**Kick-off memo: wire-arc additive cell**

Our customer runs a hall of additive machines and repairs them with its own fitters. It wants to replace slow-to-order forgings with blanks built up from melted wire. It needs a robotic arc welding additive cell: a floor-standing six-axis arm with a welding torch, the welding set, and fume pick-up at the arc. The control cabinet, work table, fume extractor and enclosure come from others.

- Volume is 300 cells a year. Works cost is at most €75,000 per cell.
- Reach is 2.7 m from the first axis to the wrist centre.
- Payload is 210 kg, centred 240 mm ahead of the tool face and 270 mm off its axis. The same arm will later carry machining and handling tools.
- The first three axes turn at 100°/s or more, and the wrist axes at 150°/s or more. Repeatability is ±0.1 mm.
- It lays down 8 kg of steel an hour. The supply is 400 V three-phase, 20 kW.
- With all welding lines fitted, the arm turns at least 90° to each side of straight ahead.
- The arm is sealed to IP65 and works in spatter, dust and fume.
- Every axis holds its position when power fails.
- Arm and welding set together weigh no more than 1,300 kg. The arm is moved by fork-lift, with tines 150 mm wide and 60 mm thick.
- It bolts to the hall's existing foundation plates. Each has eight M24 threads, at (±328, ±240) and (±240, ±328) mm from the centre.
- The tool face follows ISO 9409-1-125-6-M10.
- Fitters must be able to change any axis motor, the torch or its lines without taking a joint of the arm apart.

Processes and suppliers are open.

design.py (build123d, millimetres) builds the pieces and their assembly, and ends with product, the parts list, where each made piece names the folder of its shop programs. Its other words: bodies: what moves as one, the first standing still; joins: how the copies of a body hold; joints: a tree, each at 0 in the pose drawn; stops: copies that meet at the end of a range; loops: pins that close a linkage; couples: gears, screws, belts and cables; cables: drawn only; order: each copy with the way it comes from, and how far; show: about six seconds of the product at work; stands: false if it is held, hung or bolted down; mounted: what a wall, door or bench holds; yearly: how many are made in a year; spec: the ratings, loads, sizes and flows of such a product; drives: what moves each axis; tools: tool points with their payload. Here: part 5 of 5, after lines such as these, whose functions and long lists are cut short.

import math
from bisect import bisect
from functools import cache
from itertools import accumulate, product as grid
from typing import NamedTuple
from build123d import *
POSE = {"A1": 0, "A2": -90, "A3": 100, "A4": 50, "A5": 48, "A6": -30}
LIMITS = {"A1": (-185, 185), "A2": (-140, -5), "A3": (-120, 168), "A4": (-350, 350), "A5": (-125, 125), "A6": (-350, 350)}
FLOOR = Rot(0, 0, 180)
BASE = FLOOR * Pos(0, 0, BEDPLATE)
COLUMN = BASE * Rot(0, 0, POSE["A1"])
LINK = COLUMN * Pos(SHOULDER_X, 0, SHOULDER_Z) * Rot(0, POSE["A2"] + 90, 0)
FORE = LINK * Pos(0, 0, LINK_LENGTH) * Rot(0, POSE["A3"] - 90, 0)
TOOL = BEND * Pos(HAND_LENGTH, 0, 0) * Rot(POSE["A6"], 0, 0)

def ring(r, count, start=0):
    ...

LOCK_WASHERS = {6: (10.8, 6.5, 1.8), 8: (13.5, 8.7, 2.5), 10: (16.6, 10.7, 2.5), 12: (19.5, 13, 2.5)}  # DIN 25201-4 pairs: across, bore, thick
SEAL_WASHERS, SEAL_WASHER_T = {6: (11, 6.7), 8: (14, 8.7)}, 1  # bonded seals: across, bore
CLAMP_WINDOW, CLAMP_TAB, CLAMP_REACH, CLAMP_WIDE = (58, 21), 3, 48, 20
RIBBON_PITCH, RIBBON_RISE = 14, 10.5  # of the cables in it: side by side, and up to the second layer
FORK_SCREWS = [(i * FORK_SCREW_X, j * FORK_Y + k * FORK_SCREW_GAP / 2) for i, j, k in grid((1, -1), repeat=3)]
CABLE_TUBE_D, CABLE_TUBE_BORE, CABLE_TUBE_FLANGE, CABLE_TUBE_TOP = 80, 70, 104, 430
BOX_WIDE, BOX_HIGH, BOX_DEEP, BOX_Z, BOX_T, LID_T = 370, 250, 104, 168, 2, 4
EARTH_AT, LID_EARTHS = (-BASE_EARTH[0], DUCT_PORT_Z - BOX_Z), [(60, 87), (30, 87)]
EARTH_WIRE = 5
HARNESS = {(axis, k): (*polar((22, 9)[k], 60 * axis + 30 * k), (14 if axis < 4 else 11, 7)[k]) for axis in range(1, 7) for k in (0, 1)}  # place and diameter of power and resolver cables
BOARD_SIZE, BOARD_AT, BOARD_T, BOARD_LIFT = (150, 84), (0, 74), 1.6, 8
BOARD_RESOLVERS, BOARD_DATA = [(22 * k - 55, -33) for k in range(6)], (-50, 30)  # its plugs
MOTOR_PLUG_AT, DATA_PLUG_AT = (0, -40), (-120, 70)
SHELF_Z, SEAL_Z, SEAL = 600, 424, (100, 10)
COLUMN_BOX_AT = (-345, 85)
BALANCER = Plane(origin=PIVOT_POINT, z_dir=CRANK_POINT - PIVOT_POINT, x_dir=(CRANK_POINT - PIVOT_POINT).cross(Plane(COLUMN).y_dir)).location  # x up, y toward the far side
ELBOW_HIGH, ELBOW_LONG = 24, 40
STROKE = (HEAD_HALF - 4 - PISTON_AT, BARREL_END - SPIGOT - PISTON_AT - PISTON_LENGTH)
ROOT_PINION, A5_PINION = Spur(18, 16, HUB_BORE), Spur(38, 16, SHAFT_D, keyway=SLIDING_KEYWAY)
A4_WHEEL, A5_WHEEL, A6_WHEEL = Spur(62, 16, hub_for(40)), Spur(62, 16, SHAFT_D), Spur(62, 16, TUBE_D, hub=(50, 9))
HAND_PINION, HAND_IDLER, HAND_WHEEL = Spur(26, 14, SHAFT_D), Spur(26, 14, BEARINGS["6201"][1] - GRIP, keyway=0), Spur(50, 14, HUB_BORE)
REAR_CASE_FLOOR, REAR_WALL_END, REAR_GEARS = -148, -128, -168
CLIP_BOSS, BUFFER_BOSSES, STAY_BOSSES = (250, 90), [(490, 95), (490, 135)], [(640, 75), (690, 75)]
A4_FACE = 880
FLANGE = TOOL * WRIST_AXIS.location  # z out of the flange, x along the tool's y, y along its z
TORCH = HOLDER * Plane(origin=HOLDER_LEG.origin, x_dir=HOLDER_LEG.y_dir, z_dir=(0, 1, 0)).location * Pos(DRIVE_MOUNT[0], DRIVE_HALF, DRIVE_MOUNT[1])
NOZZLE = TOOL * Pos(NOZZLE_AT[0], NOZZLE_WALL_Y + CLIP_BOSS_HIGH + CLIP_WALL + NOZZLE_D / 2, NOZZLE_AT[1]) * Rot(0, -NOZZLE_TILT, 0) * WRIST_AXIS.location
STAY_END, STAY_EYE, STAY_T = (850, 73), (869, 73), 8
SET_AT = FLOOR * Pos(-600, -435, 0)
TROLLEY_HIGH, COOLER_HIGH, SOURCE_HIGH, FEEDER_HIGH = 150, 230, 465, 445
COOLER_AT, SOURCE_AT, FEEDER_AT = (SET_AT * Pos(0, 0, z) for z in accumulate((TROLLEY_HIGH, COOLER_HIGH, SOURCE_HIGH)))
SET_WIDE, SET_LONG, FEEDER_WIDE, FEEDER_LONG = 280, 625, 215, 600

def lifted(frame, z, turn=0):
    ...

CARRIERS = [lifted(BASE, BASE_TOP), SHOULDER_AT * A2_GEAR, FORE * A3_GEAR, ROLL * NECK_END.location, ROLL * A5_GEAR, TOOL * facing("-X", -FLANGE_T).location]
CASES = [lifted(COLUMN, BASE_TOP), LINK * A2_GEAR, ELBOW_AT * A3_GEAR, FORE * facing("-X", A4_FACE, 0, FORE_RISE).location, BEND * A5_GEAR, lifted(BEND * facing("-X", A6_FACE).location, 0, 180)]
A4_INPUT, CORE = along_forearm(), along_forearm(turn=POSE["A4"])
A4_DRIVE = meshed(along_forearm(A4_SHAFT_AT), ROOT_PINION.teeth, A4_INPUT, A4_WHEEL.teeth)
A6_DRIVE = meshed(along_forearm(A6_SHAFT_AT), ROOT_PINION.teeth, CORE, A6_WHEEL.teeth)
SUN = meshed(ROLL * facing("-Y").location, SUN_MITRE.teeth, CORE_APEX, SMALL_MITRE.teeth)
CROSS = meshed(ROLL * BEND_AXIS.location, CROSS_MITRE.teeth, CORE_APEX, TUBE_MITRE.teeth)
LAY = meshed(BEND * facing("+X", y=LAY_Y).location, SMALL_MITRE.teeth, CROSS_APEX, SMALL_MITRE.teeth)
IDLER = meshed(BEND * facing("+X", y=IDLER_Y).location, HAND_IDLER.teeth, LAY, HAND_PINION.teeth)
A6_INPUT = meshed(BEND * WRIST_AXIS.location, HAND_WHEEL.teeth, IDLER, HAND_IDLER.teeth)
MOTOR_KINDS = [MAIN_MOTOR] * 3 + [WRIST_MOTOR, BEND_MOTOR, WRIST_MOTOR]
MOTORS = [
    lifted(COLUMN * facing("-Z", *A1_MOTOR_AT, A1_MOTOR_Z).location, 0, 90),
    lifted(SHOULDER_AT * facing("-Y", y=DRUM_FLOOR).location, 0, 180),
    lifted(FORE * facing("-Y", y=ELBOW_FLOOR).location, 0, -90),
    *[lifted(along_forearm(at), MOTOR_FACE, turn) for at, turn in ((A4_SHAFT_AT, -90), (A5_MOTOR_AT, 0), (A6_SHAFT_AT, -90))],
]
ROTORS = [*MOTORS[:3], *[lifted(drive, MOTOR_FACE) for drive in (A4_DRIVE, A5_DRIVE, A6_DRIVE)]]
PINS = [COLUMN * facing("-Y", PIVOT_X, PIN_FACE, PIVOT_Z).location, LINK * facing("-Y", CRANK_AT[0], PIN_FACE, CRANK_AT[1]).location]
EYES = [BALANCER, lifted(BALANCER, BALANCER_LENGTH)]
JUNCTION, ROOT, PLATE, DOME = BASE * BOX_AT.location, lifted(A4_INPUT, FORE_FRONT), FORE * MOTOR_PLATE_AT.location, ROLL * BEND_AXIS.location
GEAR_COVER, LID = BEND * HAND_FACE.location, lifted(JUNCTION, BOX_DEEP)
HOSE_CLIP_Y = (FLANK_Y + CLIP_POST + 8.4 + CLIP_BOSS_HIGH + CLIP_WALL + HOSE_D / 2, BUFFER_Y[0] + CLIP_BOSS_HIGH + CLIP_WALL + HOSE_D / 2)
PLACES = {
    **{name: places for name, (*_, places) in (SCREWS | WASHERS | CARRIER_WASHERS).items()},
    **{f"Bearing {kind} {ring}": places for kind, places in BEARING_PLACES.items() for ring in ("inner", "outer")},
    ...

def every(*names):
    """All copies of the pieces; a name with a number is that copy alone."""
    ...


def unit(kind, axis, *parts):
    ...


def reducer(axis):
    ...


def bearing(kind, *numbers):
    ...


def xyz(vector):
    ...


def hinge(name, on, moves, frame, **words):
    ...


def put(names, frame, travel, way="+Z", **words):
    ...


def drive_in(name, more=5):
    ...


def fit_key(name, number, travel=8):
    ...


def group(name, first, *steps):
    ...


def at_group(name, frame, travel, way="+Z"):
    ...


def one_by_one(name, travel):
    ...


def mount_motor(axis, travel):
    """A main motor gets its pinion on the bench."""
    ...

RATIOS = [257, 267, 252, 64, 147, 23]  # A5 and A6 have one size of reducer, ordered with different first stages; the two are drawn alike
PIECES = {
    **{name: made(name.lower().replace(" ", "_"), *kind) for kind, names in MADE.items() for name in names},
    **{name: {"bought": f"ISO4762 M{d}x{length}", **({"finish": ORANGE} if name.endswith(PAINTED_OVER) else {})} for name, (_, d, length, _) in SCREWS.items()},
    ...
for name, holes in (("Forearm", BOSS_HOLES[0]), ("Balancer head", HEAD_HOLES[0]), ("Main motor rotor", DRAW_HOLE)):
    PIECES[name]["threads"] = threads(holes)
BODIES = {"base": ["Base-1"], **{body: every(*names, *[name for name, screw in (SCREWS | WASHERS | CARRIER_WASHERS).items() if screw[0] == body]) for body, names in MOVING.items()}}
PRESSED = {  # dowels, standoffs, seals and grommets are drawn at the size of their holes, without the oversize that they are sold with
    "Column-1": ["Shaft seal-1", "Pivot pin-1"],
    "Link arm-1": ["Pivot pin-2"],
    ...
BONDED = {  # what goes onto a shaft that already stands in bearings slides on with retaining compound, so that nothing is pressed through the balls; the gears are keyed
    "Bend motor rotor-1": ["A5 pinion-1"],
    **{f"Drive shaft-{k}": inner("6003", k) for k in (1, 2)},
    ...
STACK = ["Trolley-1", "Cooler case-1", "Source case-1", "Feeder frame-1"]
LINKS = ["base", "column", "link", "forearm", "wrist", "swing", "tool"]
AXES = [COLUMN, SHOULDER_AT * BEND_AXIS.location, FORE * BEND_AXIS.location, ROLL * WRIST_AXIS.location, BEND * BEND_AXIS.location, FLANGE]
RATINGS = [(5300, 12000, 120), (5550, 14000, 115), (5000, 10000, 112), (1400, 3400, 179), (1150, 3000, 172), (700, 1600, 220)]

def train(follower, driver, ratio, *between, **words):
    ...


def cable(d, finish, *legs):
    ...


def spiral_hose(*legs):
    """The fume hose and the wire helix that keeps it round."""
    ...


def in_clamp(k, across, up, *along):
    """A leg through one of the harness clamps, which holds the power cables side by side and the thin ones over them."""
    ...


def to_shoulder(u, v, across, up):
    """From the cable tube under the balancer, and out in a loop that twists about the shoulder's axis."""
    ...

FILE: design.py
def harness(axis, k):
    """From the junction box to a motor's socket: k is 0 for power and brake, 1 for the resolver."""
    m, (u, v, d) = MOTOR_KINDS[axis - 1], HARNESS[axis, k]
    y = m.plug(k).origin.Y
    start = [BOARD_PLUGS[axis - 1], (*BOARD_PLUGS[axis - 1][:2], 40), (u, v - 20, 56)] if k else [(MOTOR_PLUG_AT[0] + 16 * axis - 56, MOTOR_PLUG_AT[1], BOX_DEEP - 14)]
    legs = [("base", JUNCTION, *start, (u, v - 38, 12), (u, v - 38, -6)), ("base", BASE, (-150, -u, 120 + v), (-v - 12, -u, 170), (-v, -u, 250), (-v, -u, CABLE_TUBE_TOP))]
    if axis == 1:
        legs += [("column", COLUMN, (-20 - v, -u - 20, 520), (-70, -130 + y, 640), (-144 - y, -130, 715))]
    elif axis == 2:
        legs += [("column", COLUMN, (u / 2 - 10, 20 - v / 2, 470), (10, 90 + y, 480), (110, 120 + y / 2, 530 + y / 2), (186, 160, 632 + y))]
    else:
        across, up = RIBBON_PITCH * (axis - 4.5), RIBBON_RISE * k
        x = CLIP_BOSS[0] + CLAMP_REACH + across
        legs += to_shoulder(u, v, across, up)
        legs += [("link", LINK, (across - 25, -430 + up, 200), (u * 0.7, -325, 265 + v), (u * 0.7, -260, 275 + v), (u, -215 + v / 2, 370), (u, -200 + v, 600), (u - 12, -178 + v / 3, 800), (u * 0.7 - 12, -200, 895 + v), (u * 0.7 - 12, -262, 905 + v), (across - 25, -340 + up, 940 + v), (across - 40, -365 + up, 1070))]
        # The elbow's loop reaches the forearm in front, where the link arm never passes, and runs back under it
        legs += [("forearm", FORE, (70 + across, -350 + up, 85 + up), (250 + across, -290, 145 + up), (x + 7, -185, 150 + up), (x + 2, -138 + up / 2, 136 + up / 2)), in_clamp(1, across, up, -4, 25)]
        legs += [("forearm", FORE, (x, -104 + up, 10 + up / 2), (270 + across, -45 + across, -30 + up), (190, across, -40 + up))]
        under = [(90, across, -112 + up), (-90, across, -112 + up)]
        legs += [("forearm", FORE, *[[(115, 10 + up, -95), (45 + y, 75, -140), (y, 135, -155)], [*under, (-215, 60 + y, -30), (-250, 70 + y, 70)], [*under, (-205, 30, -30 + y)], [*under, (-210, -65 + up, -65), (-270 + y, -114, -32), (-315 + y, -123, 15), (-355, -122, 60 + y / 2)]][axis - 3])]
    legs += [("column" if axis < 3 else "forearm", MOTORS[axis - 1] * m.plug(k).location, (0, 0, m.plug_length + 18), (0, 0, m.plug_length))]
    return cable(d, ("black rubber", "#2c3a30 plastic")[k], *legs)


def earth_wire(*legs):
    return cable(EARTH_WIRE, "#b8c432 plastic", *legs)


def tie(body, frame, *points):
    return cable(3, "white plastic", (body, frame, *[(u, v, 0) for u, v in points]))


def welding_line(d, finish, socket, u, v, *end):
    """One line of the hose package, from the feeder up the link arm; u and v set it beside the others."""
    return cable(d, finish, ("base", FEEDER_AT, (socket[0], 0, socket[1]), (socket[0], 110, socket[1] - 20)), ("base", BASE, (-530, -225 + v, 925 + u), (-314, -166 + v, 886 + u)), ("column", COLUMN, (-55, -100 + v, 925 + u)), ("link", LINK, (-147 + u, -40 + v, 391), (106 + u, 39 + v, 585), (259 + u, 100 + v, 801)), ("forearm", FORE, (367 + u, 142 + v, -57)), *end)


GAS_LOOP = [(-135, 45, 120), (-165, -30, 50), (-165, -45, -60), (-165, -100, -110), (-165, -150, -50), (-155, -90, 120), (-160, 20, 195), (-125, 75, 215), (-78, 55, 225)]  # the gas hose's slack for A1 hangs beside the feeder
EARTH_HEAD = (*EARTH_AT, BOX_T + LOCK_WASHERS[8][2] + 8)
BOARD_PLUGS = [(u + BOARD_AT[0], v + BOARD_AT[1], BOARD_LIFT + 10) for u, v in (*BOARD_RESOLVERS, BOARD_DATA)]
# Rails, all from the control cabinet, which stands apart and holds the six drives, the brake outputs, the stop buttons and their contactors:
#   400 V three-phase, 25 A (64 A peak) to each main motor (4 x 4 mm2) and 10 A (24 A peak) to each wrist motor (4 x 1.5 mm2), through the motor socket;
#   24 V, 1.2 A to each brake, on a pair in its motor's cable;
#   24 V, 0.4 A and the serial pair to the resolver board, through the data socket; each resolver has its own six-core cable to that board.
# Earth: the two yellow leads come to the lid; wires join lid, motor socket, box, base and link arm; column and forearm are earthed by their motors' cables.
# The power source has its own 400 V lead, fused at 35 A in the cabinet, and feeds the cooler under it. 420 A at 33 V melt 9 kg/h of 1.6 mm wire:
#   source, 95 mm2 cable, feeder, hose package, torch, arc, blank, table, 95 mm2 return cable, source.
#   55 V go from the feeder to the torch drive in the hose package, 24 V to the buffer's sensor and, by way of the torch drive, to the collision sensor.
# Gas goes through the valve box (24 V) to the feeder and the hose package; water from the cooler to the feeder, the torch and back; fume to an extractor that stands apart.
CABLES = [
    *[harness(axis, k) for axis in range(1, 7) for k in (0, 1)],
    cable(8, "grey plastic", ("base", JUNCTION, (*DATA_PLUG_AT, BOX_DEEP - 14), (-110, 80, 50), BOARD_PLUGS[-1])),
    cable(26, "#3a3a3c plastic", ("base", LID, (*MOTOR_PLUG_AT, 100), (*MOTOR_PLUG_AT, 170)), ("base", BASE, (-740, 30, 140), (-870, 82, 90), (-990, 120, 15)), ("base", FLOOR, (-1100, 175, 13))),
    cable(12, "#8c8c88 plastic", ("base", LID, (*DATA_PLUG_AT, 68), (*DATA_PLUG_AT, 130)), ("base", BASE, (-700, 70, 262), (-830, 90, 170), (-940, 130, 30)), ("base", FLOOR, (-1070, 200, 6))),
    *[cable(9, "#c8b432 plastic", ("base", LID, (u, v, LID_T + SEAL_WASHER_T + 8)), ("base", BASE, (-560, -u, 235), (-800 - reach / 2, 60 - u, 90)), ("base", FLOOR, (-850 - reach, 100 + reach, 5), (-790, 123 + reach / 3, 5), (-670, 5, 5))) for (u, v), reach in zip(LID_EARTHS, (0, 130))],
    earth_wire(("base", JUNCTION, (*LID_EARTHS[0], BOX_DEEP - 11), (100, 50, 60), (110, -10, 36), EARTH_HEAD)),
    earth_wire(("base", JUNCTION, (MOTOR_PLUG_AT[0] + 52, MOTOR_PLUG_AT[1], BOX_DEEP - 14), (72, -40, 50), EARTH_HEAD)),
    earth_wire(
        ("base", JUNCTION, EARTH_HEAD, (60, -38, 44), (18, -38, 46), (0, -38, 12), (0, -38, -6)),
        ("base", BASE, (-150, 0, 120), (-12, 0, 170), (0, 0, 250), (0, 0, CABLE_TUBE_TOP)),
        *to_shoulder(0, 0, 0, RIBBON_RISE),
        ("link", LINK, (-25, -420, 200), (40, -370, 260)), ("link", PLACES["Link earth screw"][0], (0, 0, 6)),
    ),
    cable(18, "black rubber", ("base", SOURCE_AT, (-80, -SET_LONG, 380), (-80, -SET_LONG - 90, 300)), ("base", SET_AT, (-90, -SET_LONG - 130, 120), (-100, -SET_LONG - 260, 9), (-110, -SET_LONG - 420, 9))),
    cable(20, "black rubber", ("base", SOURCE_AT, (80, 14, SOURCE_HIGH * 0.62), (70, 90, 200)), ("base", SET_AT, (-40, 120, 260), (-200, 170, 60)), ("base", FLOOR, (-920, -100, 10), (-1120, 110, 10))),
    *[cable(8, finish, ("base", COOLER_AT, (x, 14, COOLER_HIGH * 0.62), (x + 30, 80, 260), (x / 2 + 70, 90, 600)), ("base", FEEDER_AT, (x / 4 + 60, 50, 96), (x / 4 + 60, -10, 110))) for x, finish in ((-80, "#2a62c0 plastic"), (0, "#8a2024 plastic"))],
    cable(6, "#2a62c0 plastic", ("column", COLUMN, (COLUMN_BOX_AT[0] - 64, COLUMN_BOX_AT[1] + 20, SHELF_Z + 74), (-480, 100, 670)), ("base", BASE, (-580, 50, 480), (-690, 20, 250), (-860, 60, 30)), ("base", FLOOR, (-1080, 140, 3))),
    cable(6, "black rubber", ("column", COLUMN, (COLUMN_BOX_AT[0] - 64, COLUMN_BOX_AT[1] + 20, SHELF_Z + 40), (-470, 100, 640)), ("base", BASE, (-560, 60, 480), (-700, 40, 270), (-900, 90, 30)), ("base", FLOOR, (-1080, 160, 3))),
    cable(6, "black rubber", ("column", COLUMN, (COLUMN_BOX_AT[0] - 64, COLUMN_BOX_AT[1] - 25, SHELF_Z + 40), (-470, 30, 660)), ("base", BASE, (-640, -270, 880)), ("base", FEEDER_AT, *GAS_LOOP, (-70, -10, 225))),
    *[cable(d, "black rubber", ("base", SOURCE_AT, (x, 14, SOURCE_HIGH * 0.62), (x, 70, 270), (x - 20, 110, 380)), ("base", FEEDER_AT, (x / 2 - 20, 90, 90), (x / 2 - 20, -10, 130))) for d, x in ((20, -80), (12, 0))],
    cable(18, "black rubber", ("balancer", PLACES["Hose nipple"][0], *[(0, -ELBOW_LONG - k, ELBOW_HIGH + k / 10) for k in (0, 90)]), ("balancer", PLACES["Hose nipple"][1], *[(0, -ELBOW_LONG - k, ELBOW_HIGH) for k in (40, 0)])),
    welding_line(26, "#1c1c1e plastic", (-30, 190), 0, 0, ("forearm", FORE, (340, 140, 106), (335, 125, 237), (400, 104, 350), (527, 112, 405), (683, 112, 395), (804, 125, 297), (866, 128, 192), (904, 124, 81), (988, 135, 6)), ("wrist", FORE, (1115, 150, -9)), ("swing", FORE, (1251, 170, 52)), ("tool", FORE, (1350, 174, 99), (1426, 174, 105)), ("tool", TORCH, (-48, 0, 6))),
    welding_line(9, "#dcd8c8 plastic", (10, 150), 20, 8, ("forearm", FORE, (406, 144, 40), (408, 144, 96))),
    welding_line(5, "black rubber", (20, 120), 34, 4, ("forearm", FORE, (432, 144, 40), (436, 144, 96))),
    cable(5, "black rubber", ("tool", TORCH, (2, 4, -30)), ("tool", FLANGE, (22, 86, 92), (16, 68, 73), (6, 38, 71))),
    tie("forearm", FORE * Plane(origin=(872, 138, 218), x_dir=(2, 0, 1), z_dir=(-1, 0, 2)).location, *[(36 * u, 28 * v) for u, v in ring(1, 12)], (36, -2)),
    tie("forearm", FORE * Plane(origin=(412, 0, 352), x_dir=(-3, 0, 4), z_dir=(-4, 0, -3)).location, (-48, 118), (-48, 160), (-30, 174), (20, 174), (44, 152), (40, 112), (8, 86), (-30, 94), (-46, 114)),
    tie("forearm", FORE * Pos(0, 0, STAY_EYE[1]), (STAY_EYE[0], 112), (STAY_EYE[0], 128), (886, 158), (922, 166), (942, 148), (930, 118), (904, 103), (880, 101), (STAY_EYE[0] + 1, 109)),
    cable(9, "#dcd8c8 plastic", ("forearm", FORE, (709, 144, 372), (781, 144, 356), (861, 142, 275), (902, 142, 167), (935, 140, 60), (1016, 155, 16)), ("wrist", FORE, (1132, 170, 16)), ("swing", FORE, (1276, 185, 90)), ("tool", FORE, (1384, 190, 133), (1464, 192, 117)), ("tool", TORCH, (0, 13, 18))),
    welding_line(8, "#2f9fd8 plastic", (40, 120), -20, 6, ("forearm", FORE, (276, 140, 147), (294, 138, 275), (392, 140, 385), (545, 145, 428), (716, 155, 405), (847, 158, 299), (902, 152, 194), (930, 150, 50), (1010, 165, -8)), ("wrist", FORE, (1117, 185, 18)), ("swing", FORE, (1232, 200, 70)), ("tool", FORE, (1336, 200, 77)), ("tool", TORCH, (-50, 30, -56), (2, 10, -44))),
    welding_line(8, "#2a62c0 plastic", (60, 120), -14, 18, ("forearm", FORE, (286, 152, 147), (302, 150, 272), (394, 152, 378), (545, 154, 420), (712, 166, 398), (820, 150, 290), (872, 146, 190), (915, 146, 60), (1010, 155, -16)), ("wrist", FORE, (1145, 175, -20)), ("swing", FORE, (1294, 205, 32)), ("tool", TORCH, (-50, 40, -84), (2, 10, -62))),
    *spiral_hose(("base", BASE, (-408, 529, 1233), (-243, 502, 1145), (-65, 456, 1118)), ("column", BASE, (92, 408, 1177)), ("link", BASE, (230, 362, 1290), (342, 324, 1456)), ("forearm", FORE, (130, 300, -140), (178, 292, 10), (CLIP_BOSS[0], HOSE_CLIP_Y[0], CLIP_BOSS[1]), (388, 272, 74), (503, 255, 50), (629, 230, 29), (742, 205, 37), (STAY_END[0], HOSE_CLIP_Y[1], STAY_END[1]), (924, 180, 80), (982, 185, 28), (1023, 190, -58)), ("wrist", FORE, (1065, 195, -164), (1107, 200, -225), (1171, 205, -233)), ("swing", FORE, (1238, 205, -192)), ("tool", TOOL, (72, 5, -140), (84, -44, -76)), ("tool", NOZZLE, (0, 0, -14))),
]
ORDER = [
    {"put": ["Base-1"]},
    group("cable tube", ["Cable tube"], put(["Tube ring"], BASE, 20, "-Z")),
    at_group("cable tube", BASE, 40),
    group("column", ["Column"], put(["Shaft seal"], COLUMN, 15), put(["Pivot pin-1"], PINS[0], 50), put(reducer(1), COLUMN, 60, "-Z"), drive_in("A1 case screw")),
    at_group("column", COLUMN, 260),
    drive_in("A1 carrier screw"),
    *mount_motor(1, 170),
    *one_by_one("Stop buffer", 14),
    put(["Oil plug-6", "Oil plug-7"], COLUMN, 15),
    group("link", ["Link arm"], put(["Pivot pin-2"], PINS[1], 50), put(reducer(2), CASES[1], 60, "-Z"), drive_in("A2 case screw"), put(reducer(3), CASES[2], 60, "-Z"), drive_in("A3 case screw"), put(every("Oil plug")[:4], PINS[1], 40), put(["Link cover"], PINS[1], 20), put(["Cover lock washer", "Link lock washer"], PINS[1], 10), drive_in("Cover screw"), drive_in("Link earth screw"), put(["Slot grommet"], PINS[1], 15)),
    at_group("link", CASES[1], 120),
    drive_in("A2 carrier screw"),
    *mount_motor(2, 360),
    group("forearm", ["Forearm"], put(["Root dowel", "Clocking pin-1"], ROOT, 15), put(["Plate dowel", "Clocking pin-2"], PLATE, 15), put(["Elbow dowel"], CARRIERS[2], 20), put(["Mastering cartridge-2"], FORE, 20), drive_in("Blanking screw")),
    at_group("forearm", CASES[2], 80, "-Z"),
    put(["A3 carrier washer"], CASES[2], 25, "-Z"),
    drive_in("A3 carrier screw"),
    *mount_motor(3, 280),
    group("cross shaft", ["Cross shaft"], fit_key("Key", 7), put(["Small mitre-2"], CROSS, 40, "-Z"), put(["Shim-2"], CROSS, 15, "-Z"), put(bearing("6003", 5), CROSS, 15, "-Z")),
    group("lay shaft", ["Lay shaft"], put(bearing("6003", 6), LAY, 45, "-Z"), put(bearing("6003", 7), LAY, 35), put(["Lay sleeve"], LAY, 30, "-Z"), put(["Shim-4"], LAY, 20, "-Z"), fit_key("Key", 9), fit_key("Key", 10)),
    group("idler", ["Hand idler"], put(bearing("6201", 1), IDLER, 15)),
    group("flange", ["Tool flange"], put(["Tool dowel"], FLANGE, 15)),
    group("A6 gear", ["Gear cover"], put(reducer(6), GEAR_COVER, 40), put(["Hand wheel"], GEAR_COVER, 20, "-Z")),
    group(
        "swing", ["Swing housing"],
        at_group("cross shaft", CROSS, 100),
        put(["Small mitre-3"], CROSS, 100, path=[xyz(Plane(LAY).z_dir * 1), xyz(Plane(CROSS).z_dir * 100)]),
        at_group("lay shaft", LAY, 130),
        put(["Lay circlip"], LAY, 30),
        put(["Hand pinion"], LAY, 20),
        put(["Idler pin", "Keel dowel"], LAY, 45),
        at_group("idler", LAY, 30),
        at_group("A6 gear", LAY, 40),
        drive_in("A6 case screw"),
        drive_in("Keel screw"),
        at_group("flange", FLANGE, 10),
        drive_in("Flange screw"),
        put(reducer(5), CROSS, 190),
        drive_in("A5 case screw"),
        put(["Sun mitre"], CROSS, 120),
        *[put([f"Mastering cartridge-{k}"], PLACES["Mastering cartridge"][k - 1], 20) for k in (3, 4)],
    ),
    group("tube", ["Tube shaft"], put(["Plain bush"], CORE, 20, "-Z"), put(["Tube circlip"], CORE, 160, "-Z"), put(bearing("6906", 2), CORE, 40), put(bearing("6906", 1), CORE, 160, "-Z")),
    *[group(f"drive shaft {k}", [f"Drive shaft-{k}"], put(bearing("6903", k), CORE, 470, "-Z"), fit_key("Key", k), fit_key("Long key", k), put([f"Coupling-{k}"], CORE, 30, "-Z"), put([f"Root pinion-{k}"], CORE, 55)) for k in (1, 2)],
    group("bend shaft", ["Bend shaft"], put(bearing("6903", 3), CORE, 500, "-Z")),
    group("root housing", ["Root housing"], put(bearing("6003", 1, 2), CORE, 60, "-Z")),
    group("dome", ["Dome"], put(["Dome ring"], DOME, 15, "-Z"), put(bearing("6003", 4), DOME, 15, "-Z"), put(["Oil plug-5"], DOME, 15)),
    group(
        "wrist", ["Wrist body"],
        at_group("tube", CORE, 310, "-Z"),
        put(["Tube shim"], DOME, 150, path=[xyz(Plane(CORE).z_dir * 21), xyz(Plane(DOME).z_dir * 150)]),
        fit_key("Key", 6, 130),
        put(["Tube mitre"], DOME, 150, path=[xyz(Plane(CORE).z_dir * 19), xyz(Plane(DOME).z_dir * 150)]),
        put(bearing("6903", 4), DOME, 150, path=[xyz(Plane(CORE).z_dir * 15), xyz(Plane(DOME).z_dir * 150)]),
        put(["Wrist dowel"], DOME, 15, "-Z"),
        put(reducer(4), CORE, 160, "-Z"),
        *one_by_one("A4 carrier washer", 10),
        *one_by_one("A4 carrier screw", 40),
        at_group("root housing", CORE, 90, "-Z"),
        put(["A4 wheel"], CORE, 60, "-Z"),
        at_group("drive shaft 1", CORE, 70, "-Z"),
        fit_key("Key", 5),
        put(["A6 wheel"], CORE, 40, "-Z"),
        at_group("drive shaft 2", CORE, 70, "-Z"),
        at_group("bend shaft", CORE, 470, "-Z"),
        put(["Shim-1"], DOME, 150, path=[xyz(Plane(CORE).z_dir * 16), xyz(Plane(DOME).z_dir * 150)]),
        put(["Key-4"], DOME, 130, path=[xyz(Plane(DOME).z_dir * 4), xyz(Plane(CORE).z_dir * 10), xyz(Plane(DOME).z_dir * 130)]),
        put(["Small mitre-1"], DOME, 150, path=[xyz(Plane(CORE).z_dir * 15), xyz(Plane(DOME).z_dir * 150)]),
        at_group("swing", DOME, 200, "-Z"),
        put(["A5 carrier washer"], DOME, 30),
        drive_in("A5 carrier screw"),
        fit_key("Key", 8),
        put(["Cross mitre"], DOME, 80),
        put(["Shim-3"], DOME, 60),
        at_group("dome", DOME, 50),
        drive_in("Dome screw"),
    ),
    at_group("wrist", CORE, 930),
    *one_by_one("A4 case screw", 105),
    put(bearing("6003", 3), PLATE, 40),
    fit_key("Key", 3),
    put(["A5 wheel"], PLATE, 25),
    put(["Motor plate"], PLATE, 20),
    drive_in("Plate screw"),
    group("bend motor", unit("motor", 5), put(["A5 pinion"], CORE, 25)),
    at_group("bend motor", PLATE, 50),
    drive_in("Bend motor screw", 170),
    *[put(unit("motor", axis), PLATE, 55) for axis in (4, 6)],
    drive_in("Wrist motor screw", 270),
    group("piston", ["Piston"], put(["Piston ring"], BALANCER, 25), put(["Piston rod"], BALANCER, 10), put(["Bonded seal"], BALANCER, 22, "-Z"), drive_in("Piston screw")),
    group("gland", ["Gland"], put(["Gland ring"], BALANCER, 12, "-Z"), put(["Rod seal"], BALANCER, 50, "-Z"), put(["Wiper"], BALANCER, 10), put(["Hose nipple-2"], PLACES["Hose nipple"][1], 15)),
    group("eye", ["Rod end"], put(["Eye ball-2", "Eye race-2"], BALANCER, 30, "-Y")),
    group(
        "balancer", ["Balancer head"],
        put(["Eye ball-1", "Eye race-1"], BALANCER, 65, "-Y"),
        put(["Barrel"], BALANCER, 10),
        at_group("piston", BALANCER, 340),
        put(["Tie rod"], BALANCER, 25),
        at_group("gland", BALANCER, 100),
        put(["Tie nut"], BALANCER, 20),
        at_group("eye", BALANCER, 40),
        *one_by_one("Accumulator", 20),
        put(["Gauge"], BALANCER, 15, "-Z"),
        put(["Fill valve"], BALANCER, 15, "-Y"),
        put(["Hose nipple-1"], BALANCER, 15, "+Y"),
    ),
    at_group("balancer", PINS[0], 100),
    put(["Pin washer"], PINS[0], 45),
    drive_in("Pivot screw", 40),
    drive_in("Crank screw"),
    put(["Mastering cartridge-1"], COLUMN, 20),
    put(["Harness clamp-1"], COLUMN, 20),
    put(["Column lock washer"], COLUMN, 10),
    drive_in("Column clamp screw"),
    put(["Harness clamp-2"], FORE, 40, "-Y"),
    put(["Forearm lock washer"], FORE, 10, "-Y"),
    drive_in("Forearm clamp screw"),
    group("valve box", ["Valve box"], put(["Box bracket"], COLUMN, 10, "+Y"), put(["Box lock washer"], COLUMN, 10, "+Y"), drive_in("Box screw")),
    at_group("valve box", COLUMN, 60),
    put(["Bracket lock washer"], COLUMN, 10),
    drive_in("Bracket screw"),
    put(["Fork frame"], BASE, 40),
    *[put([f"{name}-{k}"], BASE, 26, path=[[0, 0, 26], xyz(Plane(BASE).y_dir * math.copysign(160, y))]) for k, (_, y) in sorted(enumerate(FORK_SCREWS, 1), key=lambda bolt: abs(bolt[1][1])) for name in ("Fork lock washer", "Fork bolt")],
    group("junction box", ["Junction box"], put(["Standoff"], JUNCTION, 12, "-Z"), put(["Resolver board"], JUNCTION, 110), drive_in("Board screw")),
    at_group("junction box", JUNCTION, 60),
    put(["Lid post"], JUNCTION, 120),
    put(["Earth lock washer"], JUNCTION, 110),
    drive_in("Earth screw", 110),
    put(["Grommet"], JUNCTION, 120),
    group("lid", ["Junction lid"], put(["Flange gasket", "Earth seal washer"], LID, 10), put(["Motor socket", "Data socket"], LID, 20), drive_in("Socket screw"), drive_in("Lid earth screw"), put(["Lid lock washer"], LID, 15, "-Z"), put(["Earth nut", "Lid gasket"], LID, 15, "-Z")),
    at_group("lid", LID, 20),
    put(["Lid seal washer"], LID, 10),
    drive_in("Lid screw"),
    *one_by_one("Anchor stud", 60),
    *one_by_one("Anchor bolt", 60),
    *one_by_one("Anchor nut", 55),
    put(["Adapter disc"], FLANGE, 15),
    drive_in("Disc screw"),
    put(["Torch plate"], FLANGE, 10),
    put(["Collision sensor"], FLANGE, 10),
    drive_in("Sensor screw"),
    group("torch", ["Torch drive", "Roller cover", "Neck nut", "Torch neck", "Gas nozzle", "Contact tip"], put(["Torch holder"], TORCH, 10, "-Y"), drive_in("Torch screw")),
    at_group("torch", FLANGE, 20),
    drive_in("Holder screw"),
    group("fume nozzle", ["Fume nozzle"], put(["Nozzle clip"], NOZZLE, 45, "-Z"), put(["Hose band"], NOZZLE, 20, "-Z")),
    at_group("fume nozzle", NOZZLE, 60),
    put(["Nozzle lock washer"], NOZZLE, 10, "-X"),
    drive_in("Nozzle screw"),
    group("hose stay", ["Hose stay"], put(["Hose clip-2"], FORE, 10, "+Y"), drive_in("Clip screw")),
    at_group("hose stay", FORE, 20, "+Y"),
    put(["Buffer plate"], FORE, 20, "+Y"),
    drive_in("Stay screw"),
    put(["Wire buffer"], FORE, 20, "+Y"),
    drive_in("Buffer screw"),
    put(["Clip rod"], FORE, 25, "+Y"),
    put(["Clip post"], FORE, 105, "+Y"),
    put(["Rod nut"], FORE, 25, "+Y"),
    put(["Hose clip-1"], FORE, 20, "+Y"),
    *[put(names, BASE, 50) for names in (["Trolley"], ["Cooler case", "Cooler front"], ["Source case", "Source front"], ["Feeder frame", "Feeder cover"])],
]
# One layer of an oval bowl, 680 x 960, with the torch leaning 14 degrees toward the wall: the six axes at every eighth of the way round.
BEAD = [(6, 18, 5, 7, -47, 6), (13, 16, 7, 11, -42, 10), (16, 7, 14, 8, -28, 11), (10, -3, 22, -3, -12, 13), (0, -8, 25, -17, -2, 13), (-9, -4, 22, -25, -7, 8), (-11, 5, 16, -22, -24, 4), (-4, 14, 10, -12, -41, 9), (6, 18, 5, -4, -47, 17)]

product = {
    "name": "Robotic arc welding additive cell",
    "yearly": 300,
    "pieces": PIECES,
    "bodies": BODIES,
    "joins": [
        *[[copy, seat, "press"] for seat, copies in PRESSED.items() for copy in copies],
        *[[copy, shaft, "glue"] for shaft, copies in BONDED.items() for copy in copies],
        *[[upper, lower, "rests"] for lower, upper in zip(STACK, STACK[1:])],  # the cases' own latches lock them together
        ["Lid gasket-1", "Junction lid-1", "glue"],
        ["Tube circlip-1", "Tube shaft-1", "snap"],
        ["Lay circlip-1", "Swing housing-1", "snap"],
        ["Hose band-1", "Fume nozzle-1", "clamp"],
        ["Fume nozzle-1", "Nozzle clip-1", "clamp"],
    ],
    # The ranges are the bare arm's. With the hoses on, the program keeps A1, A4 and A6 within their slack, about 100 degrees each way, and A2 within 20 degrees forward of upright
    "joints": [  # of the buffers beyond the ranges only those of A2 are drawn, not those of A1, A3 and A5
        *[hinge(name, on, moves, frame, range=[end - POSE[name] for end in LIMITS[name]]) for name, on, moves, frame in zip(POSE, LINKS, LINKS[1:], AXES)],
        hinge("balancer pivot", "column", "balancer", PINS[0], range=[-17, 19]),
        {**hinge("balancer stroke", "balancer", "piston", BALANCER), "type": "slide", "range": list(STROKE)},
        *[hinge(body, on, body, frame) for body, on, frame in (
            ("A1 wheel", "column", CASES[0]), ("A1 rotor", "column", ROTORS[0]), ("A2 rotor", "column", ROTORS[1]), ("A3 rotor", "forearm", ROTORS[2]),
            ("A4 input", "forearm", lifted(A4_INPUT, A4_FACE)), ("A4 rotor", "forearm", A4_DRIVE),
            ("A5 input", "wrist", SUN), ("A5 shaft", "forearm", lifted(CORE, REAR_CASE_FLOOR)), ("A5 rotor", "forearm", ROTORS[4]),
            ("A6 input", "swing", A6_INPUT), ("A6 idler", "swing", IDLER), ("A6 lay shaft", "swing", LAY), ("A6 cross shaft", "swing", CROSS), ("A6 tube", "wrist", lifted(CORE, A4_FACE)), ("A6 rotor", "forearm", A6_DRIVE),
        )],
    ],
    "stops": [{"joint": "balancer stroke", "at": at, "between": ["Piston-1", end]} for at, end in zip(STROKE, ("Balancer head-1", "Gland-1"))],
    "loops": [{"between": ["piston", "link"], "at": xyz(EYES[1].position), "axis": xyz(Plane(PINS[1]).z_dir)}],
    # Each follower is given one driver. In truth the A5 shaft also turns with A4, and the A6 train with A4 and A5; the controller cancels this
    "couples": [
        train("A1 wheel", "A1", RATIOS[0] / 5, "A1 centre gear-1", "A1 reducer crank-1", unit=True),
        train("A1 rotor", "A1 wheel", 5, "A1 input-1", "A1 centre gear-1", unit=True),
        train("A2 rotor", "A2", RATIOS[1], "A2 input-1", "A2 reducer case-1", unit=True),
        train("A3 rotor", "A3", RATIOS[2], "A3 input-1", "A3 reducer crank-1", unit=True),
        train("A4 input", "A4", RATIOS[3], "A4 input-1", "A4 reducer crank-1", unit=True),
        train("A4 rotor", "A4 input", -A4_WHEEL.teeth / ROOT_PINION.teeth, "Root pinion-1", "A4 wheel-1"),
        train("A5 input", "A5", RATIOS[4], "A5 input-1", "Hand reducer case-1", unit=True),
        train("A5 shaft", "A5 input", 1, "Small mitre-1", "Sun mitre-1"),
        train("A5 rotor", "A5 shaft", -A5_WHEEL.teeth / A5_PINION.teeth, "A5 pinion-1", "A5 wheel-1"),
        train("A6 input", "A6", RATIOS[5], "A6 input-1", "Hand reducer crank-4", unit=True),
        train("A6 idler", "A6 input", -HAND_WHEEL.teeth / HAND_IDLER.teeth, "Hand idler-1", "Hand wheel-1"),
        train("A6 lay shaft", "A6 idler", -HAND_IDLER.teeth / HAND_PINION.teeth, "Hand pinion-1", "Hand idler-1"),
        train("A6 cross shaft", "A6 lay shaft", 1, "Small mitre-2", "Small mitre-3"),
        train("A6 tube", "A6 cross shaft", 1, "Tube mitre-1", "Cross mitre-1"),
        train("A6 rotor", "A6 tube", -A6_WHEEL.teeth / ROOT_PINION.teeth, "Root pinion-2", "A6 wheel-1"),
    ],
    "drives": [  # the A6 motor turns with A4 as well as with A5
        {"joint": f"A{axis}", "by": unit("motor", axis, "stator", "rotor"), "rated": rated, "peak": peak, "speed": speed, "brake": True, **({"with": f"A{axis - 1}"} if axis > 4 else {})}
        for axis, (rated, peak, speed) in enumerate(RATINGS, 1)
    ],
    "tools": [{"on": "Tool flange-1", "at": xyz(FLANGE.position), "payload_kg": 210}],
    "cables": CABLES,  # the wire from the feeder's spool, and the cores inside each cable and the hose package, aren't drawn
    "order": ORDER,
    "show": [
        {"move": dict(zip(POSE, BEAD[0])), "seconds": 1.2},
        *[{"move": dict(zip(POSE, angles)), "seconds": 0.5, "steady": True} for angles in BEAD[1:]],
        {"move": dict.fromkeys(POSE, 0), "seconds": 1.2},
    ],
    "stands": False,
    "mounted": every("Base", "Anchor stud", "Anchor bolt"),
    "spec": {
        "grams": 1177000,  # 1077 kg for the arm; 100 kg for the welding set is an estimate
        "volts": 400,
        "watts": 20000,
        "ip": 65,  # of the arm; the welding set has IP 23
        "mates": [["Tool flange-1", "PCD 125"]],
        "loads": [{"in": "Barrel-1", "bar": 207}],
        "flows": [
            {"of": "oil", "bar": 207, "in": xyz(lifted(PLACES["Hose nipple"][0], -24).position), "out": xyz(lifted(PLACES["Accumulator"][0], -24).position), "bore": 10},
            {"of": "air", "bar": 0.02, "in": xyz(lifted(NOZZLE, 45).position), "out": xyz(lifted(NOZZLE, 0).position), "bore": 60},
        ],
    },
}
